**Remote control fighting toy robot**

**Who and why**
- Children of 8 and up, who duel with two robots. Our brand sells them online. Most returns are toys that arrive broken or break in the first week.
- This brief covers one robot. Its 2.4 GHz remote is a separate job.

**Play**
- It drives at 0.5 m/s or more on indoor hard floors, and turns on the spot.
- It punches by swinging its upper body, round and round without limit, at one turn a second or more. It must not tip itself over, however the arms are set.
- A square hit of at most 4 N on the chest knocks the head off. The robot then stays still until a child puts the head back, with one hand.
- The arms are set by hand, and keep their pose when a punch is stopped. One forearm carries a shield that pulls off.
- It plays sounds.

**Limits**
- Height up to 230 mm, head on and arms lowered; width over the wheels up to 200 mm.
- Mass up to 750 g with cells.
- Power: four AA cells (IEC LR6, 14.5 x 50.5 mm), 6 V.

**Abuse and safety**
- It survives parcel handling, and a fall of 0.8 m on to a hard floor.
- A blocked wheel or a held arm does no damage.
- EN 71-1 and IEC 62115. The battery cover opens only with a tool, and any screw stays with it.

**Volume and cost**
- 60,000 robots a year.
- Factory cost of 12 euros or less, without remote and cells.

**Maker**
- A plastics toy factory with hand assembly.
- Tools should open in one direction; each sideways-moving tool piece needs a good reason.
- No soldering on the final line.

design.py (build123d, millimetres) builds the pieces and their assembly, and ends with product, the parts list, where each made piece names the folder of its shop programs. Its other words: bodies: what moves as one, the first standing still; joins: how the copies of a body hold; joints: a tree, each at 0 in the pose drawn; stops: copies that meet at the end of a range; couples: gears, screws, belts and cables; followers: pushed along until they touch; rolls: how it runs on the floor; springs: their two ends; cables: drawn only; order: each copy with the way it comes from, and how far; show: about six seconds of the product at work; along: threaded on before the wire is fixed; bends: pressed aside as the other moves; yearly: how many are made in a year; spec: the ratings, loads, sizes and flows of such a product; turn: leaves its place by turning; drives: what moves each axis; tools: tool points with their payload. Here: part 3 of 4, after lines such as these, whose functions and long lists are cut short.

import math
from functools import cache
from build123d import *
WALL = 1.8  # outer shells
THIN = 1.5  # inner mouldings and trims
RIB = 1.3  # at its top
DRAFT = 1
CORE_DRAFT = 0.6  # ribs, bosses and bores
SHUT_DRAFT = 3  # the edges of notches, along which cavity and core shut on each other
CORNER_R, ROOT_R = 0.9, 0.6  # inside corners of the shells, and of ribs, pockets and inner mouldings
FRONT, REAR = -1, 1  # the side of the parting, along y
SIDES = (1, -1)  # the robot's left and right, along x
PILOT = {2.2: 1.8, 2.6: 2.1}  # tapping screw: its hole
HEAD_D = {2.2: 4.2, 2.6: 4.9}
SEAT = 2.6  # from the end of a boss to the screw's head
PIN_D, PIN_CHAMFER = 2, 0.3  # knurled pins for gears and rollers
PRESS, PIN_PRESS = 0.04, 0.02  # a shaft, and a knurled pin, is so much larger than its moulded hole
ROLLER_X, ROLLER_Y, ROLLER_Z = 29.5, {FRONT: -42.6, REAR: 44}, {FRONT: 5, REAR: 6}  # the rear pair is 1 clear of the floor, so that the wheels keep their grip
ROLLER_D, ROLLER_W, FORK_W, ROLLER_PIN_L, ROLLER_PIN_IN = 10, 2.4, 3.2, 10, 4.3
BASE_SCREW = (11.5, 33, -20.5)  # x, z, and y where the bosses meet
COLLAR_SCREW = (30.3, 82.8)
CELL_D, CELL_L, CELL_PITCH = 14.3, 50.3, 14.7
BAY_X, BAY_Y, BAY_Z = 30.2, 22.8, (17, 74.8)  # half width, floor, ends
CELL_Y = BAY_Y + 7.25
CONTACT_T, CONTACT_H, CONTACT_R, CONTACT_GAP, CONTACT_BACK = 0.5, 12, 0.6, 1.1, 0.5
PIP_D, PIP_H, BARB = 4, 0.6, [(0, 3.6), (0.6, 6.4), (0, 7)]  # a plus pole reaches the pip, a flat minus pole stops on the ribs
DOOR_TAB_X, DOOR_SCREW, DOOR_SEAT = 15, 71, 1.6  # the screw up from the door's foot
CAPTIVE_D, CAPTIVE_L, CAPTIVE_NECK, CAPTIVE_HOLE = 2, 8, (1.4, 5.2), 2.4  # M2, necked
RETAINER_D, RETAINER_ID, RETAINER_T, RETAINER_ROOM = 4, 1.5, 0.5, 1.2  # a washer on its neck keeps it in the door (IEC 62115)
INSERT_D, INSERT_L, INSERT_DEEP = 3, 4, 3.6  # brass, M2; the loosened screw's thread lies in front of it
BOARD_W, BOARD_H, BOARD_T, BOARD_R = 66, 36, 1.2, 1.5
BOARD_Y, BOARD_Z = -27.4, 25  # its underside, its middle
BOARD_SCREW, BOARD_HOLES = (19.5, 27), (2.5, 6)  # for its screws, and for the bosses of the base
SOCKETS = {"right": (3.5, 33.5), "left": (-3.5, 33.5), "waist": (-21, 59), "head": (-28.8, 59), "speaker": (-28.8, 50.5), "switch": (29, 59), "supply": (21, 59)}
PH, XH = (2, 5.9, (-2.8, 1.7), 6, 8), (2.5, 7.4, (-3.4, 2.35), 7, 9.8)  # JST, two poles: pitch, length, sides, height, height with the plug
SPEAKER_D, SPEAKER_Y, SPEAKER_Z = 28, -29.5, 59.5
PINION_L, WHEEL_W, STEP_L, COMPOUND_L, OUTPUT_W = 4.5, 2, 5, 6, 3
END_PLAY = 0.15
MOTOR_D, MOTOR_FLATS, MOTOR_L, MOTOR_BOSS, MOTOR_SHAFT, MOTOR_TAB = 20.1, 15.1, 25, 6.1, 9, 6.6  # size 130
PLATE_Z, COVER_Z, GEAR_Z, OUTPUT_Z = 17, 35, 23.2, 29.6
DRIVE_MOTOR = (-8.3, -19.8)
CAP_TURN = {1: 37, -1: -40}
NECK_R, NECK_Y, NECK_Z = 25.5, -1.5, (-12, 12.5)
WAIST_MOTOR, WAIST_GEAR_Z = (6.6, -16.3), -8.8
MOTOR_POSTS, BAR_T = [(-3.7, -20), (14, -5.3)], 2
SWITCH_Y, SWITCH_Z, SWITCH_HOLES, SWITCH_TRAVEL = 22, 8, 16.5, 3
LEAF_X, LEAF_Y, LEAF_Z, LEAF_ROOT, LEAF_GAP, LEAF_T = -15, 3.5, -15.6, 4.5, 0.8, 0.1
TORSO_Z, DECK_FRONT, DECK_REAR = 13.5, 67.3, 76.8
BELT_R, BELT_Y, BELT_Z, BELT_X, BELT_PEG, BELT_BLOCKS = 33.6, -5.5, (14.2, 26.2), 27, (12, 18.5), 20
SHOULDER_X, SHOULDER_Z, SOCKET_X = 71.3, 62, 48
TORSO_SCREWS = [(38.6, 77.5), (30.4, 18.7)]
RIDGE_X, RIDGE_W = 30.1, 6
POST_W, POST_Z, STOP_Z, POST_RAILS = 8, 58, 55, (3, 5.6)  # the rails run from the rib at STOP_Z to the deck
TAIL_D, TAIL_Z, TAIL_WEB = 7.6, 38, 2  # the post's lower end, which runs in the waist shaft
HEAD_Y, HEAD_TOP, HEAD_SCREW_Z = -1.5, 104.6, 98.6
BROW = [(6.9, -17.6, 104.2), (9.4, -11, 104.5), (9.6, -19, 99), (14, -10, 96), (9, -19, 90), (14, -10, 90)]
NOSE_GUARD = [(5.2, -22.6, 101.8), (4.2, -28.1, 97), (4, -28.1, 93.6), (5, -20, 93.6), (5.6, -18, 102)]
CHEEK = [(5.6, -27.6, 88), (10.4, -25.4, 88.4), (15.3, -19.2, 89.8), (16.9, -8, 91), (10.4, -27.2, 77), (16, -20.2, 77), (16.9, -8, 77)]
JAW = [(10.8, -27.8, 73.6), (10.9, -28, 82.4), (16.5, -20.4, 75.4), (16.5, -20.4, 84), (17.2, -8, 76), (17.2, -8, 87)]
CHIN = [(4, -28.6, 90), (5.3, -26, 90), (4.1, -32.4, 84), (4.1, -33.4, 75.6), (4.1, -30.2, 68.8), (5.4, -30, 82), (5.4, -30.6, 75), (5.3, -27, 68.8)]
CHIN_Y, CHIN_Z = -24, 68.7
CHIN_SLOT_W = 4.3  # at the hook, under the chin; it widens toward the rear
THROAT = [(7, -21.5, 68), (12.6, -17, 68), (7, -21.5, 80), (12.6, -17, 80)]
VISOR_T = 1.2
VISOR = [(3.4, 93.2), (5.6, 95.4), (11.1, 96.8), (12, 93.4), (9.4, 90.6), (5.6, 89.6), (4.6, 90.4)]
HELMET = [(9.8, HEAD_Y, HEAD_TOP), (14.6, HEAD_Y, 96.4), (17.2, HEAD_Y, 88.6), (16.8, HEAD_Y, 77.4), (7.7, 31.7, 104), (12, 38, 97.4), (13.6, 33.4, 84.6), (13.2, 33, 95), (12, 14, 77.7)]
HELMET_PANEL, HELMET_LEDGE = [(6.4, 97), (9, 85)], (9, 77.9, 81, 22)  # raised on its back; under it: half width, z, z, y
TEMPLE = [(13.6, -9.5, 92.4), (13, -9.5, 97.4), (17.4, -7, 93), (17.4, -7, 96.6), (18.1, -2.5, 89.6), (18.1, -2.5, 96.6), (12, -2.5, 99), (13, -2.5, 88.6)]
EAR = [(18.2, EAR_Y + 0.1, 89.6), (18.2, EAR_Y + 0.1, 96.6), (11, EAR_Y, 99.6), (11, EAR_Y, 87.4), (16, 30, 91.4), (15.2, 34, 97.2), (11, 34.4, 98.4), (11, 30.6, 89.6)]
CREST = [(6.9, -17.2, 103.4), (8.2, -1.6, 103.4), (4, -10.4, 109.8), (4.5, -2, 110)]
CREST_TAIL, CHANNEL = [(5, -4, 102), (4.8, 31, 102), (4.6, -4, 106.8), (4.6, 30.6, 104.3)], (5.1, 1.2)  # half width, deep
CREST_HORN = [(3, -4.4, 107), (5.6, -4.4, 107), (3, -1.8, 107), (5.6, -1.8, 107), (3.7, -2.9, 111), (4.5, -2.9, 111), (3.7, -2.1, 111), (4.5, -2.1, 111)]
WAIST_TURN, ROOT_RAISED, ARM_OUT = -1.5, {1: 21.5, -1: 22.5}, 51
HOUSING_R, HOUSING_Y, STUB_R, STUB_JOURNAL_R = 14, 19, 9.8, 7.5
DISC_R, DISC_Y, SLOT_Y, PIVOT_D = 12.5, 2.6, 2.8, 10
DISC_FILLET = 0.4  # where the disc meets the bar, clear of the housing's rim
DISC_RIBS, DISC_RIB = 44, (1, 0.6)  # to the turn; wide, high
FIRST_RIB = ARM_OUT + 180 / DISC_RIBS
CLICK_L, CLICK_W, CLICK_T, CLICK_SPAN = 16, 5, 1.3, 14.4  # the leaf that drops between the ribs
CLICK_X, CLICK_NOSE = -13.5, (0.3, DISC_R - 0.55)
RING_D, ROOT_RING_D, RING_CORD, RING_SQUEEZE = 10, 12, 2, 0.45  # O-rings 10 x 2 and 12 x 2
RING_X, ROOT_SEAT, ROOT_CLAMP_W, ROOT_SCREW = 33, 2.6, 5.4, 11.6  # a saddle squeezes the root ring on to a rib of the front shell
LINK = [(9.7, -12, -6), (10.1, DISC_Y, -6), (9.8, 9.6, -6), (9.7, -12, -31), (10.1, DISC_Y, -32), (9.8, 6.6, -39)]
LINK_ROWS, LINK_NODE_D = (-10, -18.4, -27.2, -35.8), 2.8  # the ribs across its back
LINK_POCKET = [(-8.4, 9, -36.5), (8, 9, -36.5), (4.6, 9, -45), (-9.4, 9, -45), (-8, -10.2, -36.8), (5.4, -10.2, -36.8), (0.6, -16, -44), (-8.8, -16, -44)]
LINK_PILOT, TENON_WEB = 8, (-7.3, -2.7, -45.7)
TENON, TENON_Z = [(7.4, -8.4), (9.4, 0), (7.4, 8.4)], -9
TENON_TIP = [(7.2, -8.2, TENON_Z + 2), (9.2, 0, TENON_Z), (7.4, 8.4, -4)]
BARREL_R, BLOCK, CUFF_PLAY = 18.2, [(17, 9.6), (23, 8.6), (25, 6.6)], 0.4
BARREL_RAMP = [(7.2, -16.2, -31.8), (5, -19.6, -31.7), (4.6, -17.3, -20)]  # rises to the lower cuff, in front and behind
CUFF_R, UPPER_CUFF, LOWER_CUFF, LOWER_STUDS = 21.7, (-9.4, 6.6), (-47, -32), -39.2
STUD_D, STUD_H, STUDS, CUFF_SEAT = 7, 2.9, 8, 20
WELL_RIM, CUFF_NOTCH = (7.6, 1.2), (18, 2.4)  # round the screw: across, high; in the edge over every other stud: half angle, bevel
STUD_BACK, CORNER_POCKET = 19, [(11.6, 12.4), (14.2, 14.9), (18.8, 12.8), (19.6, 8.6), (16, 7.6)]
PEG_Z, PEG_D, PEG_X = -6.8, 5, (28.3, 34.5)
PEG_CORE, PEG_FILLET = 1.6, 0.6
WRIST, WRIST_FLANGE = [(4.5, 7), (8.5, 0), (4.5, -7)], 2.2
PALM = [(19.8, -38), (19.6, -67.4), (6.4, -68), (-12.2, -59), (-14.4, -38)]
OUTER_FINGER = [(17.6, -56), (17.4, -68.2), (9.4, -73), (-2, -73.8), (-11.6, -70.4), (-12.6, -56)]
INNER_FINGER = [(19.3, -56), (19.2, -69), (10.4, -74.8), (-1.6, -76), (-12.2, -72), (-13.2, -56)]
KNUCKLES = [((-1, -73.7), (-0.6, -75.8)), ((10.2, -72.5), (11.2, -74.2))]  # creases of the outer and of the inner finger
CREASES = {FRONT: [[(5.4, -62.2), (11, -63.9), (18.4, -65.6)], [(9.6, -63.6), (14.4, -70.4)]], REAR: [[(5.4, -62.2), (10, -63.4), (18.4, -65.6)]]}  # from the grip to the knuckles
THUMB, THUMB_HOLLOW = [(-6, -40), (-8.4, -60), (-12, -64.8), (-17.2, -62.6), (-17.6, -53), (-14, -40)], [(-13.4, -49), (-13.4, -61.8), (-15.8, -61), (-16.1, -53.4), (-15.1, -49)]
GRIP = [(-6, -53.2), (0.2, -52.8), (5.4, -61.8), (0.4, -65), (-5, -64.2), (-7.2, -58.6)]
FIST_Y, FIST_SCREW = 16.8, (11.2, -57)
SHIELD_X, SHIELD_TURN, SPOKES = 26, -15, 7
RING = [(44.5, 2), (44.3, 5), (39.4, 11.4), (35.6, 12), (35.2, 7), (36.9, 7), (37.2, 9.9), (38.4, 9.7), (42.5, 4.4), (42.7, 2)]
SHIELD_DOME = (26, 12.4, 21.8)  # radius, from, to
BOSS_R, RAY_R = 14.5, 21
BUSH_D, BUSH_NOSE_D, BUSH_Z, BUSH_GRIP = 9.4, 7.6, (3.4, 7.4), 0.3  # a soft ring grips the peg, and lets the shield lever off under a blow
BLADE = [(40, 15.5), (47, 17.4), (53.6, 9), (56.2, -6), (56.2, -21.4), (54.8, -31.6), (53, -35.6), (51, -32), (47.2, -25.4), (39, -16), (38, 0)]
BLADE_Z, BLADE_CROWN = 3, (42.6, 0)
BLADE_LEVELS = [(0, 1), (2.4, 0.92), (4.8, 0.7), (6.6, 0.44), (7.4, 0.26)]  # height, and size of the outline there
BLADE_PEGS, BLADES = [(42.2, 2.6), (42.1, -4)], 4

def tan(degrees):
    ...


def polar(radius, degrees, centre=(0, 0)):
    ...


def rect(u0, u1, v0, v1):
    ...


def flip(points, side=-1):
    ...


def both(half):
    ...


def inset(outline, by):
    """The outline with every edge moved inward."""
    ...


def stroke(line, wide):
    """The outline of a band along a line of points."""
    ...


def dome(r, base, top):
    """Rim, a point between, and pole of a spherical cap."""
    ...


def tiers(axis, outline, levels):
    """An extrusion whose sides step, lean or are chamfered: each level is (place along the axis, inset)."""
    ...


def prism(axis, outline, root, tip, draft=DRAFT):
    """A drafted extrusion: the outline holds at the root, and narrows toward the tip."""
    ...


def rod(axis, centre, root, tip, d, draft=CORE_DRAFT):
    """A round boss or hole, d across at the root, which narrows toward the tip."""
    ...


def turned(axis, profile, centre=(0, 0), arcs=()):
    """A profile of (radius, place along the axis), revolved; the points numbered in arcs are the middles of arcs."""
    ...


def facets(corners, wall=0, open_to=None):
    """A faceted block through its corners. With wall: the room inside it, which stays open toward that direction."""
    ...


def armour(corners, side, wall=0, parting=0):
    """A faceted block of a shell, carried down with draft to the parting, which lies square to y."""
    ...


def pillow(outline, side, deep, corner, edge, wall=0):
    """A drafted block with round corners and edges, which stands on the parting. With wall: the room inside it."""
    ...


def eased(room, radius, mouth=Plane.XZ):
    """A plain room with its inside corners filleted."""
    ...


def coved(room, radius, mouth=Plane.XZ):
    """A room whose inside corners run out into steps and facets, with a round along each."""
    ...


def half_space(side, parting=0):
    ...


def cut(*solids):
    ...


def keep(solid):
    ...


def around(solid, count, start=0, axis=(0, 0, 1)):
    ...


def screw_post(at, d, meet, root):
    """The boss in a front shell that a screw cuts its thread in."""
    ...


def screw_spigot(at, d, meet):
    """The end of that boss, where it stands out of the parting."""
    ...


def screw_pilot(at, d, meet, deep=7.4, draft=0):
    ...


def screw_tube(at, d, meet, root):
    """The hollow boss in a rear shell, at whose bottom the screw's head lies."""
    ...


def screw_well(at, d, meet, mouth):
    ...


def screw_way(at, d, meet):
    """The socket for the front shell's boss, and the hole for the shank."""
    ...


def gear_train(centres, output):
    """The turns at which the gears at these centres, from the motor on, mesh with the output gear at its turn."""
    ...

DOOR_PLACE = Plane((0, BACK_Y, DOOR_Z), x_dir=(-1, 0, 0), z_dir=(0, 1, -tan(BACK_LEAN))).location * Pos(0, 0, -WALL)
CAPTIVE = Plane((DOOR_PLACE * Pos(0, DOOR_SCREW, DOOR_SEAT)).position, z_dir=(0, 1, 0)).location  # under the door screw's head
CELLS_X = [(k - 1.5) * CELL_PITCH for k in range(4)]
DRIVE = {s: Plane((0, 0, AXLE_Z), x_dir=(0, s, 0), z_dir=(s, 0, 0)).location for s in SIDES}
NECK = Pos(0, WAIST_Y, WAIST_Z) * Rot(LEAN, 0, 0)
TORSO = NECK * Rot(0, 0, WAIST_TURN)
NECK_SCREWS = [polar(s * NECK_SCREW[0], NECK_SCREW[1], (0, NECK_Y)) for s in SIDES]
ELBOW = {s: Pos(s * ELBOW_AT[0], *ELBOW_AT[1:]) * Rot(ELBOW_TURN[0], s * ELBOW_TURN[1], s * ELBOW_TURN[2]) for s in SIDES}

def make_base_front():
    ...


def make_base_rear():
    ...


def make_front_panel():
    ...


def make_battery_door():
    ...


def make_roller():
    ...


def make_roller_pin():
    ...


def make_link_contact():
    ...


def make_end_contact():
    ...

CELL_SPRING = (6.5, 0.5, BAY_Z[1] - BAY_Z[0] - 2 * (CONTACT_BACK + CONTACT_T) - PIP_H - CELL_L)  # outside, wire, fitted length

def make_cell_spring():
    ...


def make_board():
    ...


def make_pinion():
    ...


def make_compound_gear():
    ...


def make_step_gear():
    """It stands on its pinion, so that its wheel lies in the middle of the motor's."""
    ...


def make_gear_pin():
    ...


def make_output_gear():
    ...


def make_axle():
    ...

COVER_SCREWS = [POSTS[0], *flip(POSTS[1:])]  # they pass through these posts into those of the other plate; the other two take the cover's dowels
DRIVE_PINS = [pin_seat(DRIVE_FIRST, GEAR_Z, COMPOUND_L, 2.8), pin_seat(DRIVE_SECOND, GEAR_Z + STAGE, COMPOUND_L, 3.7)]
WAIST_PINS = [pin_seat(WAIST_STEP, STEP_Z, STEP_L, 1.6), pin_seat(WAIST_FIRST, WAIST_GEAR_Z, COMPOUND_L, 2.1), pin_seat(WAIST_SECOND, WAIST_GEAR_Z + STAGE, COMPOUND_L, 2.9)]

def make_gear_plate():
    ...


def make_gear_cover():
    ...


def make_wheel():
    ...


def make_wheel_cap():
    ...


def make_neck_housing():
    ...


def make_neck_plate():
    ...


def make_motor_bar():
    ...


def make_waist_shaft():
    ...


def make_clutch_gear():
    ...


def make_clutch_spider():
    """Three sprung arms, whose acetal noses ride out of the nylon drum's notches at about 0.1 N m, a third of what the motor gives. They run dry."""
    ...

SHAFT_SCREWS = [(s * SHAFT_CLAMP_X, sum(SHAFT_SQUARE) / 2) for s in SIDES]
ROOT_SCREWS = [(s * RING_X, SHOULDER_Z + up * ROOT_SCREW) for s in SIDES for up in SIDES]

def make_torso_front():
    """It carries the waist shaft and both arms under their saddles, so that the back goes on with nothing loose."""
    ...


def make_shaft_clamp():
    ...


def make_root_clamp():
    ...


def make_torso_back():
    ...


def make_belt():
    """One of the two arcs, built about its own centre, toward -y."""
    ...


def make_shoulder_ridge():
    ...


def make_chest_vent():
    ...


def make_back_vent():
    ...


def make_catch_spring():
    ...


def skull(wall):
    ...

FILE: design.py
@cache
def face_body(wall=0):
    with BuildPart() as body:
        add([armour(both(corners), FRONT, wall, HEAD_Y) for corners in (BROW, CHEEK, JAW, THROAT, CHIN)] + [skull(wall)])
    return body.part


def face_notches():
    """Room for the torso's nape and for the hook."""
    nape = prism("X", [(-13.6, 60), (-13.6, 67.4), (-7.4, DECK_REAR + 0.3), (HEAD_Y + 1, DECK_REAR + 0.7), (HEAD_Y + 1, 60)], -20, 20, 0)
    return [nape, prism("Y", rect(-CHIN_SLOT_W / 2, CHIN_SLOT_W / 2, CHIN_Z - 2, CHIN_Z + 2.8), CHIN_Y, HEAD_Y, -SHUT_DRAFT)]


def crown():
    """All that lies above the seat of the crest: the top of the face, and the floor of the helmet's channel."""
    floor = HEAD_TOP - CHANNEL[1]
    return prism("X", [(-30, 120), (-30, HEAD_TOP - 1), (HEAD_Y, HEAD_TOP), (HEAD_Y, floor), (40, floor - 0.7), (40, 120)], -20, 20, 0)


def visor_window():
    return prism("Y", both(VISOR), -14, -30, -DRAFT)


def make_face_shell():
    with BuildPart() as face:
        add([face_body(), facets(both(NOSE_GUARD)), *(armour(flip(TEMPLE, s), FRONT, 0, HEAD_Y) for s in SIDES)])
        cut(face_body(WALL) - screw_post((0, HEAD_SCREW_Z), 2.2, HEAD_Y, -30))
        add(screw_spigot((0, HEAD_SCREW_Z), 2.2, HEAD_Y))
        cut(visor_window(), *face_notches(), crown(), screw_pilot((0, HEAD_SCREW_Z), 2.2, HEAD_Y), prism("Y", rect(-1.4, 1.4, 78.4, 82.6), -32.1, -35, -10))
    return face.part


def make_visor():
    with BuildPart() as visor:
        add(skull(WALL) & prism("Y", both([(3, 86.4), (15.4, 88.4), (15.4, 97.4), (4, 97.4), (3, 95.6)]), -13, -30, DRAFT))
        cut(skull(WALL + VISOR_T))
    return visor.part


@cache
def helmet_body(wall=0):
    return facets(both(HELMET), wall, (0, -1, 0))


def head_post():
    """An H in section, with draft toward front and rear, and a lead-in at its foot."""
    half = POST_W / 2
    lead_in = tiers("Z", rect(-half, half, -half, half), [(POST_Z - 1, 1.2), (POST_Z + 5, -1.2), (DECK_REAR + 3, -1.2)])
    return tiers("Y", rect(-half, half, POST_Z, DECK_REAR + 1.6), [(-half, 0.07), (0, 0), (half, 0.07)]) & lead_in


def post_tail():
    """A round cross in section, with a taper at its foot. It guides the head far below the deck, so that a finger on the crest can't cock it."""
    r, web, top = TAIL_D / 2, TAIL_WEB / 2, POST_Z + 2.2
    ribs = [tiers("Y", rect(-x, x, TAIL_Z, top), [(-y, y * tan(DRAFT)), (0, 0), (y, y * tan(DRAFT))]) for x, y in ((web, r + 0.1), (r + 1, web))]
    return turned("Z", [(0, TAIL_Z - 1), (r - 1.5, TAIL_Z - 1), (r, TAIL_Z + 2), (r, top + 1), (0, top + 1)]) & ribs[0].fuse(ribs[1])


def helmet_channel():
    return crown() & prism("Y", rect(-CHANNEL[0], CHANNEL[0], 100, 110), HEAD_Y, 40, -CORE_DRAFT)


def post_pocket(side):
    mouth = side * POST_W / 2
    return eased(prism("Y", rect(-2.3, 2.3, POST_Z + 2.4, DECK_REAR - 0.6), mouth, side * 0.9, 2), ROOT_R, Plane.XZ.offset(-mouth))


def make_helmet():
    half, deep = CHANNEL
    screw = (0, HEAD_SCREW_Z)
    roof = prism("Y", rect(-half - WALL, half + WALL, HEAD_TOP - deep - WALL, 110), HEAD_Y, 40, -DRAFT)
    web = prism("Y", rect(-RIB / 2, RIB / 2, DECK_REAR + 1.2, HEAD_SCREW_Z), HEAD_Y, 40, -0.5)  # backs the post
    with BuildPart() as helmet:
        ledge, low, high, back = HELMET_LEDGE
        add([helmet_body(), prism("Y", both(HELMET_PANEL), 31, 42, 3) & Pos(0, 0.5, 0) * helmet_body(), prism("Y", rect(-ledge, ledge, low, high), 12, back)])
        cut(coved(helmet_body(WALL).cut(roof, web), CORNER_R, Plane.XZ.offset(-HEAD_Y)) - screw_tube(screw, 2.2, HEAD_Y, 40), helmet_channel())
        add([head_post(), post_tail()])
        cut(post_pocket(FRONT), post_pocket(REAR), screw_well(screw, 2.2, HEAD_Y, 42), *screw_way(screw, 2.2, HEAD_Y))
    return helmet.part


def make_left_ear():
    with BuildPart() as ear:
        add(facets(EAR))
        cut(helmet_body())
    return ear.part


def make_right_ear():
    return mirrored(make_left_ear())


def crest_hollow():
    return prism("Z", rect(-3.6, 3.6, -10.6, -4.2), HEAD_TOP - 1, HEAD_TOP + 3.4, 8)


def make_crest():
    with BuildPart() as crest:
        add([facets(both(CREST)), facets(both(CREST_TAIL)), *(facets(flip(CREST_HORN, s)) for s in SIDES)])
        keep(crown())
        cut(crest_hollow(), prism("Z", rect(-2.2, 2.2, -19, -12.6), HEAD_TOP + 0.7, 112, -8))
    return crest.part


# ---------------------------------------------------------------- Arms

STUB_X = [x - SHOULDER_X for x in (SOCKET_X + 0.15, SOCKET_X - WALL - 0.2, SOCKET_X - WALL - 1.9, RING_X - 2.6)]  # shoulder, flange, its back, tip


@cache
def housing_body(wall=0):
    """The front half of a shoulder housing with its stub; with wall, the room inside."""
    r, top = HOUSING_R - wall, HOUSING_Y - 1.2 - wall
    shoulder, flange, back, tip = STUB_X
    journal, nose, groove = STUB_JOURNAL_R - wall, ROOT_RING_D / 2 - wall, RING_X - SHOULDER_X
    ball = [(0, 0), (r, 0), (r - 0.9, -8.5), (r - 3.6, 1.2 - top), (r - 5, -top), (0, -top)]
    stub = [(0, -2), (r - 1, -2), (r - 2.9, -8), (STUB_R - wall, -15), (STUB_R - wall - 0.1, shoulder + wall + 0.15), (journal, shoulder + wall)]
    if wall:
        stub += [(journal, back + wall + 0.15), (nose, back + wall), (nose, tip + wall + 0.2), (0, tip + wall)]
    else:
        stub += [(journal, flange), (STUB_R, flange - 0.15), (STUB_R, back + 0.25), (nose + 1.2, back)]
        stub += [(nose + 1.2, groove + 1.35), (nose, groove + 1.25), (nose, groove - 1.25), (nose + 0.7, groove - 1.3), (nose + 0.7, tip + 0.8), (nose + 0.1, tip + 0.2), (0, tip)]
    with BuildPart() as body:
        add([turned("Y", ball, arcs=(2,)), turned("X", stub, arcs=(2,)) & half_space(FRONT)])
    return body.part


def housing_slot():
    return rod("Y", (0, 0), 0, -SLOT_Y, 2 * DISC_R + 0.5, DRAFT) + prism("Y", rect(-6.5, 20, -20, 20), 0, -SLOT_Y)

@cache
def housing_shell():
    """The front half of a shoulder; the rear one is its mirror."""
    face, root = 1.2 - HOUSING_Y, STUB_X[0] + 0.3
    with BuildPart() as shell:
        add([housing_body(), turned("Y", [(6.9, face + 0.5), (8.9, face + 0.5), (8.3, -HOUSING_Y), (7.3, -HOUSING_Y)]), prism("Y", [(root, -2.4), (-17.6, -2.4), (-16.2, 0), (-17.6, 2.4), (root, 2.4)], -9, -STUB_R - 0.7, 4)])
        add(around(prism("Y", [(8.2, -0.6), (10.1, -0.45), (10.1, 0.45), (8.2, 0.6)], face + 1.8, face - 0.1, 4), 36, axis=(0, 1, 0)))  # milled rim
        cut(housing_body(WALL), housing_slot(), *around(prism("Y", [(3.9, -0.4), (6.5, -0.6), (6.5, 0.6), (3.9, 0.4)], face + 0.5, face - 0.1, 0), 14, axis=(0, 1, 0)))  # with the sunburst
        add([prism("Y", rect(CLICK_X - CLICK_T - 1.6, CLICK_X + 1.5, up * CLICK_SPAN / 2, up * 12), 0, -10, -CORE_DRAFT) & housing_body(WALL / 2) for up in SIDES])  # seats of the click spring
        cut(prism("Y", rect(CLICK_X - CLICK_T - 0.02, CLICK_X + 0.2, -CLICK_L / 2 - 0.2, CLICK_L / 2 + 0.2), 0, -CLICK_W / 2 - 0.1, CORE_DRAFT))
    return shell.part


def make_shoulder_front():
    with BuildPart() as shell:
        add(housing_shell())
        add([rod("Y", (0, 0), -DISC_Y, 2.5 - HOUSING_Y, 14.4, -CORE_DRAFT)])
        cut(rod("Y", (0, 0), -DISC_Y, 3 - HOUSING_Y, 11.6))
        add(screw_post((0, 0), 2.2, -DISC_Y, 2.5 - HOUSING_Y))
        cut(screw_pilot((0, 0), 2.2, -DISC_Y), prism("Y", rect(-0.5, 0.5, -1.9, 1.9), 1.6 - HOUSING_Y, -HOUSING_Y, 0))
    return shell.part


def make_shoulder_back():
    with BuildPart() as shell:
        add(housing_shell().mirror(Plane.XZ))
        add(rod("Y", (0, 0), DISC_Y, HOUSING_Y - 2.5, 14.4, -CORE_DRAFT))
        cut(rod("Y", (0, 0), DISC_Y, HOUSING_Y - 3, 12))
        add(turned("Y", [(0, -DISC_Y), (PIVOT_D / 2 - 0.5, -DISC_Y), (PIVOT_D / 2 - 0.02, 0.6 - DISC_Y), (PIVOT_D / 2 + 0.03, DISC_Y), (PIVOT_D / 2 + 1.2, DISC_Y), (PIVOT_D / 2 + 1.4, HOUSING_Y - 2.5), (0, HOUSING_Y - 2.5)]))
        cut(screw_well((0, 0), 2.2, -DISC_Y, HOUSING_Y), *screw_way((0, 0), 2.2, -DISC_Y))
    return shell.part


def make_click_spring():
    """A leaf on two seats. Each rib bends it by 0.55, which takes about 0.42 N m at the hinge."""
    flat, tip = CLICK_NOSE
    back, foot = CLICK_X - CLICK_T, flat / 2 + 0.6
    half = [(back, CLICK_L / 2), (CLICK_X, CLICK_L / 2), (CLICK_X, foot), (-tip - 0.6, foot), (-tip, flat / 2)]
    with BuildPart() as spring:
        add(prism("Y", half + [(x, -z) for x, z in half[::-1]], -CLICK_W / 2, CLICK_W / 2, 0))
    return spring.part


def link_blocks():
    """The corners of the left link's bar, of its bend, and of its tenon."""
    on_forearm = lambda corners: [tuple((ELBOW[1] * Pos(*corner)).position) for corner in corners]
    mouth = on_forearm([(x, y, UPPER_CUFF[1] + 0.3) for x, y in both(TENON)])
    return both(LINK), both(LINK[3:]) + mouth, mouth + on_forearm(both(TENON_TIP))


def tenon_pockets(grown=0):
    """Open to the front, on both sides of the web that takes the screw."""
    left, right, top = TENON_WEB
    within = ELBOW[1] * prism("Z", rect(-20, 20, -30, TENON[2][1] - WALL + grown), -30, UPPER_CUFF[1] - 1 + grown, 0)
    below = prism("Y", rect(-30, 30, -70, top), -26, 0, SHUT_DRAFT)
    return [prism("Y", inset(rect(x0, x1, -62, top + 1), -grown), -26, 0, CORE_DRAFT) & within & below for x0, x1 in ((-18, left), (right, 8))]


def link_pockets():
    """Open to the rear: six in the bar, with a round node where their ribs cross, and one in the bend."""
    solid = [rod("Y", (0, 0), 13, -13, 2 * HOUSING_R + 3.6, -DRAFT), *(rod("Y", (0, z), 13, -13, LINK_NODE_D, -CORE_DRAFT) for z in LINK_ROWS[1:3])]
    cells = [prism("Y", flip(rect(0.6, 8.4, z1 + 0.6, z0 - 0.6), s), 12, LINK[0][1] + WALL, CORE_DRAFT) for s in SIDES for z0, z1 in zip(LINK_ROWS, LINK_ROWS[1:])]
    return [eased(cell, ROOT_R, Plane.XZ.offset(-12)).cut(*solid) for cell in cells] + [eased(facets(LINK_POCKET), ROOT_R, Plane.XZ.offset(-LINK_POCKET[0][1]))]


@cache
def link_moulding():
    """The left link, before its pilot hole is drilled."""
    front, (wide, high) = LINK[0][1], DISC_RIB
    with BuildPart() as link:
        add([facets(corners) for corners in link_blocks()])
        cut(*(rod("Y", (0, 0), DISC_Y, 15 * side, 2 * HOUSING_R + 0.6, -DRAFT) for side in SIDES))
        add([rod("Y", (0, 0), DISC_Y, -DISC_Y, 2 * (DISC_R - high)), prism("Y", rect(-8.6, 8.6, -15, -8), DISC_Y, -DISC_Y)])
        fillet([edge for edge in link.edges(Select.NEW).filter_by(GeomType.CIRCLE) if edge.radius > HOUSING_R], DISC_FILLET)
        add([rib for rib in around(prism("Y", rect(DISC_R - 2 * high, DISC_R, -wide / 2, wide / 2), DISC_Y, -DISC_Y, CORE_DRAFT), DISC_RIBS, FIRST_RIB, (0, 1, 0)) if rib.center().Z > -8.5])
        cut(rod("Y", (0, 0), DISC_Y, -DISC_Y, PIVOT_D + 0.3, -0.5), rod("Y", (0, 0), 0.3, -DISC_Y, RING_D + 2 * (RING_CORD - RING_SQUEEZE), 0), *link_pockets())
        cut(eased(turned("Y", [(8.2, -DISC_Y), (10.4, -DISC_Y), (10.2, 0.4), (8.4, 0.4)]), ROOT_R, Plane.XZ.offset(DISC_Y)), *(coved(pocket, ROOT_R, Plane.XZ.offset(26)) for pocket in tenon_pockets()))
        cut(*(prism("Y", outline, front + 0.35, front - 1, 0) for outline in ([polar(3.4, 30 + 60 * k, (0, -23)) for k in range(6)], rect(-0.4, 0.4, -30, -26), rect(-0.4, 0.4, -20, -15))))
    return link.part


def make_left_link():
    with BuildPart() as link:
        add(link_moulding())
        cut(ELBOW[1] * rod("Y", (0, 0), TENON[2][1], TENON[2][1] - LINK_PILOT, PILOT[2.6], 0))
    return link.part


def mirrored(part):
    with BuildPart() as other:
        add(part)
        mirror(about=Plane.YZ, mode=Mode.REPLACE)
    return other.part


def make_right_link():
    return mirrored(make_left_link())


@cache
def barrel_blocks(wall=0):
    """The tube and the outer block of the half toward -y; with wall, the rooms inside."""
    low, high = LOWER_CUFF[0], UPPER_CUFF[1] - WALL - 0.1
    block = [(x, -y, z) for x, y in [(10, 9.6), *BLOCK] for z in (LOWER_CUFF[1] + 0.25 + (x > 24), PEG_Z - 3.9 - (x > 24))]
    return rod("Z", (0, 0), low - 1, high + 1, 2 * (BARREL_R - wall), 0) & prism("Y", inset(rect(-25, 25, low + 0.05, high), wall), 0, -25, CORE_DRAFT), armour(block, FRONT, wall)


def barrel_room():
    """The hollow of that half, on both sides of the rib that holds the tenon's end."""
    tube, block = barrel_blocks(WALL)
    rib = prism("Y", rect(-20, 20, TENON_Z + 3.4, TENON_Z + 3.4 + RIB), 0, -20, -CORE_DRAFT)
    with BuildPart() as room:
        add([eased(part, CORNER_R) for part in (tube - rib).solids()] + [coved(block, CORNER_R)])
        cut(rod("Y", (0, 0), -TENON[2][1], -20, 6.4, -CORE_DRAFT))
    return room.part


def tenon_notch():
    return prism("Z", inset(both(TENON), -0.1), TENON_Z - 1, UPPER_CUFF[1], 0)


def wrist_hollow():
    return prism("Y", rect(-3.4, 3.4, LOWER_CUFF[0] - WALL - 0.2, LOWER_CUFF[0] + 3), 0, -5)


def wrist_flange():
    top = LOWER_CUFF[0] - WALL - 0.1
    return prism("Z", inset(both(WRIST), -WRIST_FLANGE), top + 1, top - 3, 0) & prism("Y", rect(-20, 20, top - 1.6, top), 0, -12, DRAFT)


@cache
def make_barrel_front():
    low, face = LOWER_CUFF[0], -TENON[2][1]
    with BuildPart() as barrel:
        add(barrel_blocks())
        add(rod("Z", (0, 0), -20, UPPER_CUFF[0] - 0.1, 2 * BARREL_R + 0.8, 0) & prism("Y", both([(20, -9.6), (20, -13.4), (7.4, -13.4), (5.6, -10.8)]), 0, -20, 0.5))  # raised band
        add(facets(both(BARREL_RAMP)))
        cut(barrel_room())
        with BuildSketch(Plane.XZ.offset(8.4)):
            with Locations((21, -21)):
                SlotOverall(17.6, 3.4, rotation=90)
        extrude(amount=3, mode=Mode.SUBTRACT)
        cut(tenon_notch() - half_space(FRONT, face), rod("Y", (0, 0), -5, -20, 2.9, 0))
        add([prism("Z", both(WRIST), low + 1, low - WALL - 1, 0) & half_space(FRONT), wrist_flange()])
        cut(wrist_hollow())
        add(prism("Y", rect(-BARREL_R - 1.2, 1 - BARREL_R, LOWER_STUDS + 0.4, LOWER_CUFF[1] - 0.4), 0, -1.9))  # key for the lower cuff
    return barrel.part


def make_barrel_back():
    with BuildPart() as barrel:
        add(make_barrel_front())
        mirror(about=Plane.XZ, mode=Mode.REPLACE)
    return barrel.part


def studs(z):
    stud = turned("X", [(0, CUFF_R - 3), (STUD_D / 2 + 0.1, CUFF_R - 3), *dome(STUD_D / 2, CUFF_R, CUFF_R + STUD_H)], (0, z), arcs=(3,))
    return around(Location((0, 0, z), (1, 0, 0), 37) * Pos(0, 0, -z) * stud, STUDS)


def stud_grooves(mouth, end):
    """Core out the wall behind the studs."""
    return around(prism("Z", [(BARREL_R - 1, -3), (STUD_BACK, -2.2), (STUD_BACK, 2.2), (BARREL_R - 1, 3)], mouth, end, CORE_DRAFT), STUDS)


def cuff_well(reach=0):
    return rod("Y", (0, 0), CUFF_SEAT, CUFF_R + STUD_H + 0.5 + reach, HEAD_D[2.6] + 0.3, -CORE_DRAFT) + rod("Y", (0, 0), BARREL_R - 0.5, CUFF_SEAT + 0.1, 2.9, 0)


def upper_cuff(first_stud):
    """The screw's well takes the place of the third stud."""
    low, high = UPPER_CUFF
    places = [k for k in range(first_stud, STUDS) if k != 2]
    with BuildPart() as cuff:
        add(turned("Z", [(0, low), (BARREL_R + 1.7, low), (CUFF_R - 0.15, low + 2), (CUFF_R, 0), (CUFF_R - 0.12, high - 1.2), (CUFF_R - 1.5, high), (0, high)]))
        (rim, proud), (angle, bevel) = WELL_RIM, CUFF_NOTCH
        edge = turned("Z", [(CUFF_R - bevel - 1, high + 1), (CUFF_R + 1, high - bevel - 1), (CUFF_R + 1, high + 1)])
        cut(*around(edge & prism("Z", [(0, 0), polar(30, -angle), polar(30, angle)], 0, high + 1, -3), STUDS // 2, 360 / STUDS))
        add([studs(0)[k] for k in places] + [turned("Y", [(0, CUFF_R - 3), (rim / 2 + 0.1, CUFF_R - 3), (rim / 2, CUFF_R + proud - 0.5), (rim / 2 - 0.5, CUFF_R + proud), (0, CUFF_R + proud)])])
        cut(rod("Z", (0, 0), high - WALL, low, 2 * BARREL_R + CUFF_PLAY, -CORE_DRAFT))
        add(prism("Z", rect(-3.4, 3.4, BARREL_R + 0.02, BARREL_R + 1), high - WALL + 0.1, -3.5, CORE_DRAFT))  # the screw draws this pad on to the barrel
        cut(prism("Z", inset(both(TENON), -0.15), high - WALL - 0.1, high, 0), cuff_well(), *(stud_grooves(low, STUD_D / 2)[k] for k in places))
    return cuff.part


def make_left_upper_cuff():
    return upper_cuff(0)


def make_right_upper_cuff():
    shoulder, tip = PEG_X
    with BuildPart() as cuff:
        add(upper_cuff(1))
        root = [polar(PEG_FILLET, turn, (PEG_D / 2 + PEG_FILLET, shoulder + PEG_FILLET)) for turn in (270, 226, 182)]
        add(turned("X", [(0, BARREL_R + 1.4), (3.5, BARREL_R + 1.4), (3.4, shoulder), *root, (PEG_D / 2 - 0.05, tip - 0.5), (PEG_D / 2 - 0.5, tip), (0, tip)], (0, PEG_Z), arcs=(4,)))  # for the shield
        cut(rod("X", (0, PEG_Z), tip, CUFF_R + 0.4, PEG_CORE))
        mirror(about=Plane.YZ, mode=Mode.REPLACE)
    return cuff.part


def make_lower_cuff():
    low, high = LOWER_CUFF
    corner = [(12.4, -17.6), (20.2, -14.2), (CUFF_R + 0.1, -6), (CUFF_R + 0.1, 6), (20.2, 14.2), (12.4, 17.6)]
    with BuildPart() as cuff:
        add(turned("Z", [(0, low), (BARREL_R + 1.2, low), (CUFF_R - 0.15, low + 2.2), (CUFF_R, LOWER_STUDS), (CUFF_R - 0.12, high - 1.2), (CUFF_R - 1.5, high), (0, high)]))
        add(tiers("Z", corner, [(low, 0.5), (low + 1, 0.15), (LOWER_STUDS, 0), (high - 1.2, 0.12), (high, 1)]))  # squared toward the back of the hand
        row = studs(LOWER_STUDS)
        add([Pos(*polar(1.7, 45 * s), 0) * row[s] for s in SIDES] + row[2:-1])
        cut(*(rod("Z", (0, 0), low + WALL, z, 2 * BARREL_R + CUFF_PLAY, -0.5) for z in LOWER_CUFF))
        cut(*stud_grooves(high, LOWER_STUDS - STUD_D / 2)[2:-1], *(prism("Z", [(x, s * y) for x, y in CORNER_POCKET], high, low + 2.4, CORE_DRAFT) for s in SIDES))
        cut(prism("Z", rect(-BARREL_R - 1.3, 1 - BARREL_R, -2, 2), LOWER_STUDS, high, -CORE_DRAFT))
    return cuff.part


@cache
def fist_body(side, wall=0):
    """One half of the left fist; with wall, the room inside."""
    with BuildPart() as body:
        add([pillow(PALM, side, FIST_Y, 5.4, 4.6, wall), pillow(OUTER_FINGER, side, FIST_Y - 0.4, 5, 1.8, wall), pillow(INNER_FINGER, side, FIST_Y / 2, 5, 1.4, wall)])
        if side == FRONT and not wall:
            add(pillow(THUMB, side, FIST_Y + 0.3, 3.4, 2.6))
        cut(fist_grip(side, wall), prism("Y", rect(-30, 30, LOWER_CUFF[0] - wall, -30), 0, 20 * side, -CORE_DRAFT))
    return body.part


def fist_grip(side, wall=0):
    """The hole that the fingers close round, with its chamfer."""
    levels = [(0, 0), (FIST_Y - 3.2, 0.25), (FIST_Y + 1, 0.35 if wall else 3.6)]
    rings = [Wire.make_polygon([(x, side * y, z) for x, z in inset(GRIP, -wall - by)]) for y, by in levels]
    return Solid.make_loft([Face(ring).fillet_2d(2 + wall + by, ring.vertices()).outer_wire() for ring, (_, by) in zip(rings, levels)], ruled=True)


def wrist_notch():
    return prism("Z", inset(both(WRIST), -0.1), LOWER_CUFF[0] + 1, LOWER_CUFF[0] - WALL - 1, 0)


def fist_shell(side, boss):
    with BuildPart() as shell:
        add(fist_body(side))
        cut(*(rod("Y", at, y * side, end * side, 0.9, -DRAFT) for creases in KNUCKLES for at, y, end in zip(creases, (FIST_Y / 2 - 0.2, 0), (20, 9))))
        cut(*(prism("Y", stroke(line, 0.7), (FIST_Y - 0.8) * side, (FIST_Y + 1) * side, -10) for line in CREASES[side]))
        cut(fist_body(side, WALL) - boss, wrist_notch())
    return shell.part


def thumb_hollow():
    return prism("Y", THUMB_HOLLOW, 0, 2.4 - FIST_Y)


@cache
def make_left_fist_front():
    with BuildPart() as fist:
        add(fist_shell(FRONT, screw_post(FIST_SCREW, 2.2, 0, -FIST_Y)))
        add(screw_spigot(FIST_SCREW, 2.2, 0))
        cut(screw_pilot(FIST_SCREW, 2.2, 0), thumb_hollow())
    return fist.part


@cache
def make_left_fist_back():
    with BuildPart() as fist:
        add(fist_shell(REAR, screw_tube(FIST_SCREW, 2.2, 0, FIST_Y)))
        cut(screw_well(FIST_SCREW, 2.2, 0, FIST_Y + 1), *screw_way(FIST_SCREW, 2.2, 0))
    return fist.part


def make_right_fist_front():
    return mirrored(make_left_fist_front())


def make_right_fist_back():
    return mirrored(make_left_fist_back())


# ---------------------------------------------------------------- Shield


def shield_dome(wall=0):
    r, low, high = SHIELD_DOME
    return turned("Z", [(0, low), (r - wall, low), *dome(r - wall - 0.1, low + 1.4 - wall / 2, high - wall)], arcs=(3,))


def shield_spokes():
    r, low, _ = SHIELD_DOME
    lip = RING[4]
    web = prism("Y", [(r - 1.2, low + 0.4), (r - 0.6, low - 0.3), (lip[0] - 0.2, lip[1] - 0.5), (lip[0] + 1, lip[1] + 0.3), (lip[0] + 1, lip[1] + 4), (r - 1.2, low + 2.4)], -3, 3, 0)
    return around(web & prism("Z", rect(20, 40, -1.8, 1.8), 6, 16, 2), SPOKES)


def blade_holes():
    return [hole for at in BLADE_PEGS for hole in around(rod("Z", at, 2.6, 12, 2.5, -CORE_DRAFT), BLADES)]


def shield_socket():
    """The lip for the ring's nose; it stands well clear of the peg."""
    return rod("Z", (0, 0), PEG_X[0] - SHIELD_X, BUSH_Z[0], BUSH_NOSE_D + 0.05, -DRAFT)


def shield_bore():
    """Takes the ring, and the stem of the boss, which keeps it in."""
    return rod("Z", (0, 0), BUSH_Z[0], SHIELD_DOME[2] + 1, BUSH_D, -0.5)


def make_shield():
    _, low, top = SHIELD_DOME
    hub = rod("Z", (0, 0), PEG_X[0] - SHIELD_X, top - 1.6, BUSH_D + 2.6, -CORE_DRAFT)
    ribs = around(prism("Z", rect(2, 20, -RIB / 2, RIB / 2), 6, 24, -CORE_DRAFT) & turned("Z", [(0, 8), (5, 8), (15, top - 3.6), (0, top - 1)]), 4)
    with BuildPart() as shield:
        add([turned("Z", RING), shield_dome()])
        cut(coved(shield_dome(WALL).cut(hub, *ribs), CORNER_R, Plane.XY.offset(low)))
        add([*shield_spokes(), hub, *ribs])
        cut(shield_socket(), shield_bore(), *blade_holes())
    return shield.part


def make_shield_ring():
    seat, (low, high), bore = PEG_X[0] - SHIELD_X, BUSH_Z, (PEG_D - BUSH_GRIP) / 2
    with BuildPart() as ring:
        add([rod("Z", (0, 0), high, low, BUSH_D + 0.08), rod("Z", (0, 0), low, seat, BUSH_NOSE_D)])
        cut(turned("Z", [(0, seat), (PEG_D / 2 + PEG_FILLET, seat), (bore, seat + 0.8), (bore - 0.04, high), (0, high)]))
    return ring.part


def make_shield_boss():
    top = SHIELD_DOME[2]
    with BuildPart() as boss:
        add(turned("Z", [(0, top - 6), (BOSS_R, top - 6), *dome(BOSS_R - 0.1, top - 0.9, top + 1.7)], arcs=(3,)))
        add(around(prism("Z", rect(BOSS_R - 2, RAY_R, -1.6, 1.6), top - 8, top + 1) & Pos(0, 0, 1.2) * shield_dome(), SPOKES))
        cut(shield_dome())
        add(rod("Z", (0, 0), BUSH_Z[1], top + 0.5, BUSH_D - 0.04, -0.5))
        cut(rod("Z", (0, 0), BUSH_Z[1], top - 0.2, BUSH_D - 2.4, 0.5))
    return boss.part


def blade_body(wall=0):
    """A loft from the blade's outline up to its crown; with wall, the room under it."""
    x0, y0 = BLADE_CROWN
    with BuildPart() as body:
        for up, size in BLADE_LEVELS[: -1 if wall else None]:
            size *= 1 - wall / 7
            points = [(x0 + (x - x0) * size, y0 + (y - y0) * size) for x, y in BLADE]
            with BuildSketch(Plane.XY.offset(BLADE_Z + up * (1 - wall / 10))):
                with BuildLine():
                    Spline(*points, periodic=True)
                make_face()
        loft()
    return body.part


def ring_block():
    """The shield's ring, on which the blades lie."""
    return turned("Z", [(0, RING[0][1]), *RING[:4], (0, RING[3][1])])


def make_blade():
    with BuildPart() as blade:
        add(blade_body())
        cut(blade_body(WALL))
        cut(ring_block())
        add([rod("Z", at, 9.4, 4.6, 2.5) for at in BLADE_PEGS])
    return blade.part


# ---------------------------------------------------------------- Bought parts


def make_screw(d, length):
    """Pan-head tapping screw with a cross recess."""
    r, high = HEAD_D[d] / 2, 0.83 * d
    with BuildPart() as screw:
        add(turned("Z", [(0, -length), (0.1 * d, -length), (d / 2, 0.8 * d - length), (d / 2, 0), (r, 0), (r, 0.58 * high), (0.67 * r, high), (0, high)]))
        cut(*around(prism("Z", rect(-0.55 * r, 0.55 * r, -0.25, 0.25), high, high / 2, 0), 4)[:2])
    return screw.part


def make_door_screw():
    """Pan head with a cross recess; the shank is turned down behind the thread."""
    r, (neck, long), high = CAPTIVE_D / 2, CAPTIVE_NECK, 0.8 * CAPTIVE_D
    with BuildPart() as screw:
        add(turned("Z", [(0, -CAPTIVE_L), (r - 0.25, -CAPTIVE_L), (r, 0.25 - CAPTIVE_L), (r, -long), (neck / 2, -long), (neck / 2, 0), (2 * r, 0), (2 * r, 0.45 * high), (1.2 * r, high), (0, high)]))
        cut(*around(prism("Z", rect(-1.1 * r, 1.1 * r, -0.25, 0.25), high, high / 2, 0), 4)[:2])
    return screw.part


def make_door_washer():
    with BuildPart() as washer:
        add(turned("Z", rect(RETAINER_ID / 2, RETAINER_D / 2, 0, RETAINER_T)))
    return washer.part


def make_door_insert():
    with BuildPart() as insert:
        add(turned("Z", rect(CAPTIVE_D / 2, INSERT_D / 2, -INSERT_L, 0)))
    return insert.part


def make_ring(d, cord):
    with BuildPart() as ring:
        Torus((d + cord) / 2, cord / 2)
    return ring.part


def make_cell():
    r, shoulder = CELL_D / 2, CELL_L - 1.2
    with BuildPart() as cell:
        add(turned("Z", [(0, 0), (r - 0.4, 0), (r, 0.5), (r, shoulder - 0.5), (r - 0.4, shoulder), (2.55, shoulder), (2.55, CELL_L), (0, CELL_L)]))
    return cell.part


def make_motor():
    with BuildPart() as motor:
        for less, top, length in ((0, 0, MOTOR_L - 5), (1, 5 - MOTOR_L, 5)):  # can and end cap
            with BuildSketch(Plane.XY.offset(top)):
                Circle((MOTOR_D - less) / 2)
                Rectangle(MOTOR_D + 1, MOTOR_FLATS - less, mode=Mode.INTERSECT)
            extrude(amount=-length)
        fillet(motor.faces().sort_by(Axis.Z)[-1].edges(), 0.9)
        add(rod("Z", (0, 0), -MOTOR_L - 1.5, 1.6, MOTOR_BOSS, 0))
        cut(rod("Z", (0, 0), -2.6, 2, PIN_D + 0.04, 0))
        with Locations(*[(s * MOTOR_TAB, 0, -MOTOR_L) for s in SIDES]):
            Box(0.4, 2, 3, align=(Align.CENTER, Align.CENTER, Align.MAX))
    return motor.part


def make_motor_shaft():
    with BuildPart() as shaft:
        add(rod("Z", (0, 0), -2.5, MOTOR_SHAFT, PIN_D, 0))
        chamfer(shaft.edges().group_by(Axis.Z)[-1], 0.2)
    return shaft.part


def make_speaker_basket():
    r = SPEAKER_D / 2
    with BuildPart() as basket:
        add(turned("Z", [(0, -2.6), (11, -2.6), (r - 2.8, -0.6), (r, -0.6), (r, -1.1), (r - 2.3, -1.1), (11.4, -3.1), (6.75, -3.1), (6.75, -4.5), (6.25, -5), (0, -5)]))
        cut(*around(rod("Z", (8.9, 0), -2, -4, 2.2, 0), 6))
    return basket.part


def make_speaker_cone():
    line = [(SPEAKER_D / 2 - 2.02, -0.6), (11.2, -0.6), (10.2, -0.4), (9.2, -0.6), *dome(4.9, -2, -0.8)]
    with BuildPart() as cone:
        add(turned("Z", line + [(r, z + 0.25) for r, z in line[::-1]], arcs=(2, 5, 8, 11)))
    return cone.part


def make_speaker_gasket():
    with BuildPart() as gasket:
        add(turned("Z", rect(SPEAKER_D / 2 - 2, SPEAKER_D / 2, -0.6, 0)))
    return gasket.part


def make_speaker_terminals():
    with BuildPart() as terminals:
        add(prism("Z", rect(-2.55, 2.55, -10.7, -7.05), -3.1, -3.7, 0))
        add([rod("Z", (1.35 * s, -8.9), -3.7, -3.9, 2.1, 0) for s in SIDES])
    return terminals.part


def plug_room(series):
    _, long, (y0, y1), _, _ = series
    return inset(rect(-long / 2, long / 2, y0, y1), 0.5)


def make_socket(series):
    """JST B2B, about the middle of its pins, open upward, with a slot for the plug's key."""
    _, long, (y0, y1), high, _ = series
    with BuildPart() as socket:
        add(prism("Z", rect(-long / 2, long / 2, y0, y1), 0, high, 0))
        cut(prism("Z", plug_room(series), 1.2, high, 0), prism("Z", rect(-0.7, 0.7, y1 - 1, y1), 2, high, 0))
    return socket.part


def make_plug(series):
    """As it sits in its socket."""
    _, long, (y0, y1), high, top = series
    with BuildPart() as plug:
        add([prism("Z", inset(plug_room(series), -PRESS / 2), 1.2, high, 0), prism("Z", rect(0.05 - long / 2, long / 2 - 0.05, y0 + 0.3, y1), high, top, 0), prism("Z", rect(-0.6, 0.6, y1 - 1, y1), 2.2, high, 0)])
    return plug.part


def make_power_switch():
    """Its plate lies on z = 0, with the case below."""
    with BuildPart() as switch:
        with BuildSketch():
            RectangleRounded(SWITCH_HOLES + 5, 5.2, 1)
            with GridLocations(SWITCH_HOLES, 0, 2, 1):
                Circle(1.2, mode=Mode.SUBTRACT)
        extrude(amount=0.5)
        add(prism("Z", rect(-5.4, 5.4, -2.45, 2.45), 0, -5, 0))
        add([prism("Z", rect(x - 0.2, x + 0.2, -0.75, 0.75), -5, -7.5, 0) for x in (-3, 0, 3)])
        cut(prism("Z", rect(-2 - SWITCH_TRAVEL / 2, 2 + SWITCH_TRAVEL / 2, -1.55, 1.55), 0.5, -1, 0), prism("Z", rect(-4.8, 4.8, -2.05, 2.05), -0.5, -2.1, 0))
    return switch.part


def make_power_lever():
    with BuildPart() as lever:
        add([prism("Z", rect(-2, 2, -1.5, 1.5), -0.6, 4.5, 0), prism("Z", rect(-3, 3, -2, 2), -0.55, -2.05, 0)])
    return lever.part


def make_leaf_switch():
    """The block with its tags, about its screw; the upper leaf lies at z = 0."""
    y = -LEAF_Y
    with BuildPart() as switch:
        add(prism("Z", rect(-3, LEAF_ROOT, y - 2, 3), 1, -2, 0))
        cut(rod("Z", (0, 0), 1, -2, 2.4, 0), prism("X", rect(y - 1.55, y + 1.55, -0.6, 0.5), LEAF_ROOT - 1.6, LEAF_ROOT, 0))
        add([prism("Z", rect(-6, -3, y - 1, y + 1), z, z - 0.2, 0) for z in (0.6, -1.4)])
    return switch.part


def make_leaf():
    y = -LEAF_Y
    with BuildPart() as leaf:
        add([prism("Z", rect(LEAF_ROOT - 1, 2 - LEAF_X, y - 1.5, y + 1.5), 0, -LEAF_T, 0), rod("Y", (LEAF_ROOT - 1, -LEAF_T / 2), y - 1.5, y + 1.5, 1, 0)])
    return leaf.part


def make_contact_leaf():
    top = -LEAF_T - LEAF_GAP
    with BuildPart() as leaf:
        add(prism("Z", rect(LEAF_ROOT, -2 - LEAF_X, -LEAF_Y - 1.5, -LEAF_Y + 1.5), top, top - LEAF_T, 0))
    return leaf.part


# ---------------------------------------------------------------- Assembly


def facing(at, way=(0, 1, 0)):
    return Plane(at, z_dir=way).location


def from_behind(x, z, meet=0):
    """A screw at the bottom of its well."""
    return facing((x, meet + SEAT, z))


def toward(place, way):
    return list(((place * Pos(*way)).position - place.position).normalized())


def at(place, *point):
    return list((place * Pos(*point)).position)


GEARBOXES = [(DRIVE[s], DRIVE_MOTOR, PLATE_Z, DRIVE_PINS) for s in SIDES] + [(NECK, WAIST_MOTOR, NECK_Z[0], WAIST_PINS)]
TURNS = [gear_train([motor, *(pin[0] for pin in pins)], WAIST_TURN * (pins is WAIST_PINS)) for _, motor, _, pins in GEARBOXES]
MOTORS = [place * Pos(*motor, z) * Rot(0, 0, 90) for place, motor, z, _ in GEARBOXES]
PINIONS = [place * Pos(*motor, z + MOTOR_SHAFT - PINION_L) * Rot(0, 0, turns[0]) for (place, motor, z, _), turns in zip(GEARBOXES, TURNS)]
GEARS = [place * Pos(*centre, low + END_PLAY) * Rot(0, 0, turn) for (place, _, _, pins), turns in zip(GEARBOXES, TURNS) for (centre, low, _, _), turn in zip(pins, turns[1:])]
STEP_GEAR = GEARS.pop(2 * len(DRIVE_PINS))
GEAR_PINS = [place * Pos(*centre, foot) for place, _, _, pins in GEARBOXES for centre, _, _, foot in pins]
ROLLERS = [facing((s * ROLLER_X, ROLLER_Y[side], ROLLER_Z[side]), (s, 0, 0)) for side in (FRONT, REAR) for s in SIDES]
CONTACT_ROWS = (Pos(0, BAY_Y, BAY_Z[0] + CONTACT_BACK), Pos(0, BAY_Y, BAY_Z[1] - CONTACT_BACK) * Rot(0, 180, 0))
CELLS = [Pos(x, CELL_Y, sum(BAY_Z) / 2) * Rot(180 * k, 0, 0) * Pos(0, 0, -(CELL_SPRING[2] + CELL_L + PIP_H) / 2) for k, x in enumerate(CELLS_X)]  # at the foot of each spring
BOARD = Plane((0, BOARD_Y, BOARD_Z), x_dir=(1, 0, 0), z_dir=(0, 1, 0)).location
PLUGS = {name: BOARD * Pos(x, BOARD_Z - z, BOARD_T) for name, (x, z) in SOCKETS.items()}
SMALL_PLUGS = [name for name in SOCKETS if name != "supply"]
SPEAKER = Pos(0, SPEAKER_Y, SPEAKER_Z) * Rot(90, 0, 0)
SWITCH = NECK * Pos(0, SWITCH_Y, SWITCH_Z) * Rot(-90, 0, 0)
LEAF = NECK * Pos(LEAF_X, LEAF_Y, LEAF_Z)

if __name__ == "__main__":
    short_screw, long_screw, cover_screw, base_screw, elbow_screw = make_screw(2.2, 6.5), make_screw(2.2, 8), make_screw(2.2, 25), make_screw(2.6, 8), make_screw(2.6, 18)
    roller, roller_pin, link_contact, end_contact, cell_spring, cell = make_roller(), make_roller_pin(), make_link_contact(), make_end_contact(), make_cell_spring(), make_cell()
    motor, motor_shaft, pinion, compound_gear, gear_pin, output_gear = make_motor(), make_motor_shaft(), make_pinion(), make_compound_gear(), make_gear_pin(), make_output_gear()
    axle, gear_plate, gear_cover, wheel, wheel_cap, board_socket, plug = make_axle(), make_gear_plate(), make_gear_cover(), make_wheel(), make_wheel_cap(), make_socket(PH), make_plug(PH)
    belt, shoulder_ridge, chest_vent, back_vent, catch_spring = make_belt(), make_shoulder_ridge(), make_chest_vent(), make_back_vent(), make_catch_spring()
    root_clamp, root_ring, hinge_ring, click_spring = make_root_clamp(), make_ring(ROOT_RING_D, RING_CORD), make_ring(RING_D, RING_CORD), make_click_spring()
    shoulder_front, shoulder_back, barrel_front, barrel_back, lower_cuff, blade = make_shoulder_front(), make_shoulder_back(), make_barrel_front(), make_barrel_back(), make_lower_cuff(), make_blade()
    assembly = Compound(children=[
        Location() * make_base_front(),  # Base front-1
        Location() * make_base_rear(),  # Base rear-1
        Location() * make_front_panel(),  # Front panel-1
        DOOR_PLACE * make_battery_door(),  # Battery door-1
        CAPTIVE * make_door_screw(),  # Door screw-1
        CAPTIVE * Pos(0, 0, -DOOR_SEAT - RETAINER_ROOM) * make_door_washer(),  # Door washer-1
        CAPTIVE * Pos(0, 0, -DOOR_SEAT - INSERT_DEEP) * make_door_insert(),  # Door insert-1
        *[from_behind(s * BASE_SCREW[0], *BASE_SCREW[1:]) * base_screw for s in SIDES],  # Base screw
        *[from_behind(s * COLLAR_SCREW[0], COLLAR_SCREW[1]) * long_screw for s in SIDES],  # Collar screw
        *[place * roller for place in ROLLERS],  # Roller
        *[place * Pos(0, 0, -ROLLER_PIN_IN) * roller_pin for place in ROLLERS],  # Roller pin

        *[Pos(k * CELL_PITCH, 0, 0) * CONTACT_ROWS[k == 0] * link_contact for k in (-1, 0, 1)],  # Link contact
        *[Pos(x, 0, 0) * CONTACT_ROWS[1] * end_contact for x in CELLS_X[::3]],  # End contact
        *[place * cell_spring for place in CELLS],  # Cell spring
        *[place * Pos(0, 0, CELL_SPRING[2]) * cell for place in CELLS],  # Cell
        BOARD * make_board(),  # Board-1
        *[facing((s * BOARD_SCREW[0], BOARD_Y + BOARD_T, BOARD_SCREW[1])) * short_screw for s in SIDES],  # Board screw
        *[PLUGS[name] * board_socket for name in SMALL_PLUGS],  # Socket
        *[PLUGS[name] * plug for name in SMALL_PLUGS],  # Plug
        PLUGS["supply"] * make_socket(XH),  # Supply socket-1
        PLUGS["supply"] * make_plug(XH),  # Supply plug-1
        SPEAKER * make_speaker_basket(),  # Speaker basket-1
        SPEAKER * make_speaker_cone(),  # Speaker cone-1
        SPEAKER * make_speaker_gasket(),  # Speaker gasket-1
        SPEAKER * make_speaker_terminals(),  # Speaker terminals-1
        *[place * motor for place in MOTORS],  # Motor
        *[place * motor_shaft for place in MOTORS],  # Motor shaft
        *[place * pinion for place in PINIONS],  # Pinion
        *[place * compound_gear for place in GEARS],  # Compound gear
        STEP_GEAR * make_step_gear(),  # Step gear-1
        *[place * gear_pin for place in GEAR_PINS],  # Gear pin
        *[DRIVE[s] * Pos(0, 0, OUTPUT_Z) * output_gear for s in SIDES],  # Output gear
        *[DRIVE[s] * axle for s in SIDES],  # Axle
        *[DRIVE[s] * gear_plate for s in SIDES],  # Gear plate
        *[DRIVE[s] * gear_cover for s in SIDES],  # Gear cover
        *[DRIVE[s] * Pos(x, y, PLATE_Z + 2 * THIN) * cover_screw for s in SIDES for x, y in COVER_SCREWS],  # Cover screw
        *[DRIVE[s] * wheel for s in SIDES],  # Wheel
        *[DRIVE[s] * Rot(0, 0, CAP_TURN[s]) * wheel_cap for s in SIDES],  # Wheel cap
        NECK * make_neck_housing(),  # Neck housing-1
        NECK * make_neck_plate(),  # Neck plate-1
        *[NECK * facing((x, y, NECK_Z[0]), (0, 0, -1)) * short_screw for x, y in NECK_SCREWS],  # Neck screw
        NECK * Pos(0, 0, NECK_Z[0] - MOTOR_L) * make_motor_bar(),  # Motor bar-1
        *[NECK * facing((x, y, NECK_Z[0] - MOTOR_L - BAR_T), (0, 0, -1)) * short_screw for x, y in MOTOR_POSTS],  # Bar screw
        SWITCH * make_power_switch(),  # Power switch-1
        SWITCH * Pos(-SWITCH_TRAVEL / 2, 0, 0) * make_power_lever(),  # Power lever-1
        *[SWITCH * Pos(s * SWITCH_HOLES / 2, 0, 0.5) * short_screw for s in SIDES],  # Switch screw
        LEAF * make_leaf_switch(),  # Leaf switch-1
        LEAF * make_leaf(),  # Leaf-1
        LEAF * make_contact_leaf(),  # Contact leaf-1
        LEAF * facing((0, 0, -2), (0, 0, -1)) * long_screw,  # Leaf screw-1
        TORSO * make_waist_shaft(),  # Waist shaft-1
        TORSO * make_clutch_gear(),  # Clutch gear-1
        TORSO * make_clutch_spider(),  # Clutch spider-1
        TORSO * make_torso_front(),  # Torso front-1
        TORSO * make_torso_back(),  # Torso back-1
        *[TORSO * from_behind(s * x, z) * long_screw for x, z in TORSO_SCREWS for s in SIDES],  # Torso screw
        TORSO * make_shaft_clamp(),  # Shaft clamp-1
        *[TORSO * Pos(s * RING_X, 0, 0) * root_clamp for s in SIDES],  # Root clamp
        *[TORSO * from_behind(x, z) * long_screw for x, z in SHAFT_SCREWS + ROOT_SCREWS],  # Clamp screw
        *[TORSO * Pos(0, BELT_Y, 0) * Rot(0, 0, turn) * belt for turn in (0, 180)],  # Belt
        *[TORSO * Pos(s * RIDGE_X, 0, 0) * shoulder_ridge for s in SIDES],  # Shoulder ridge
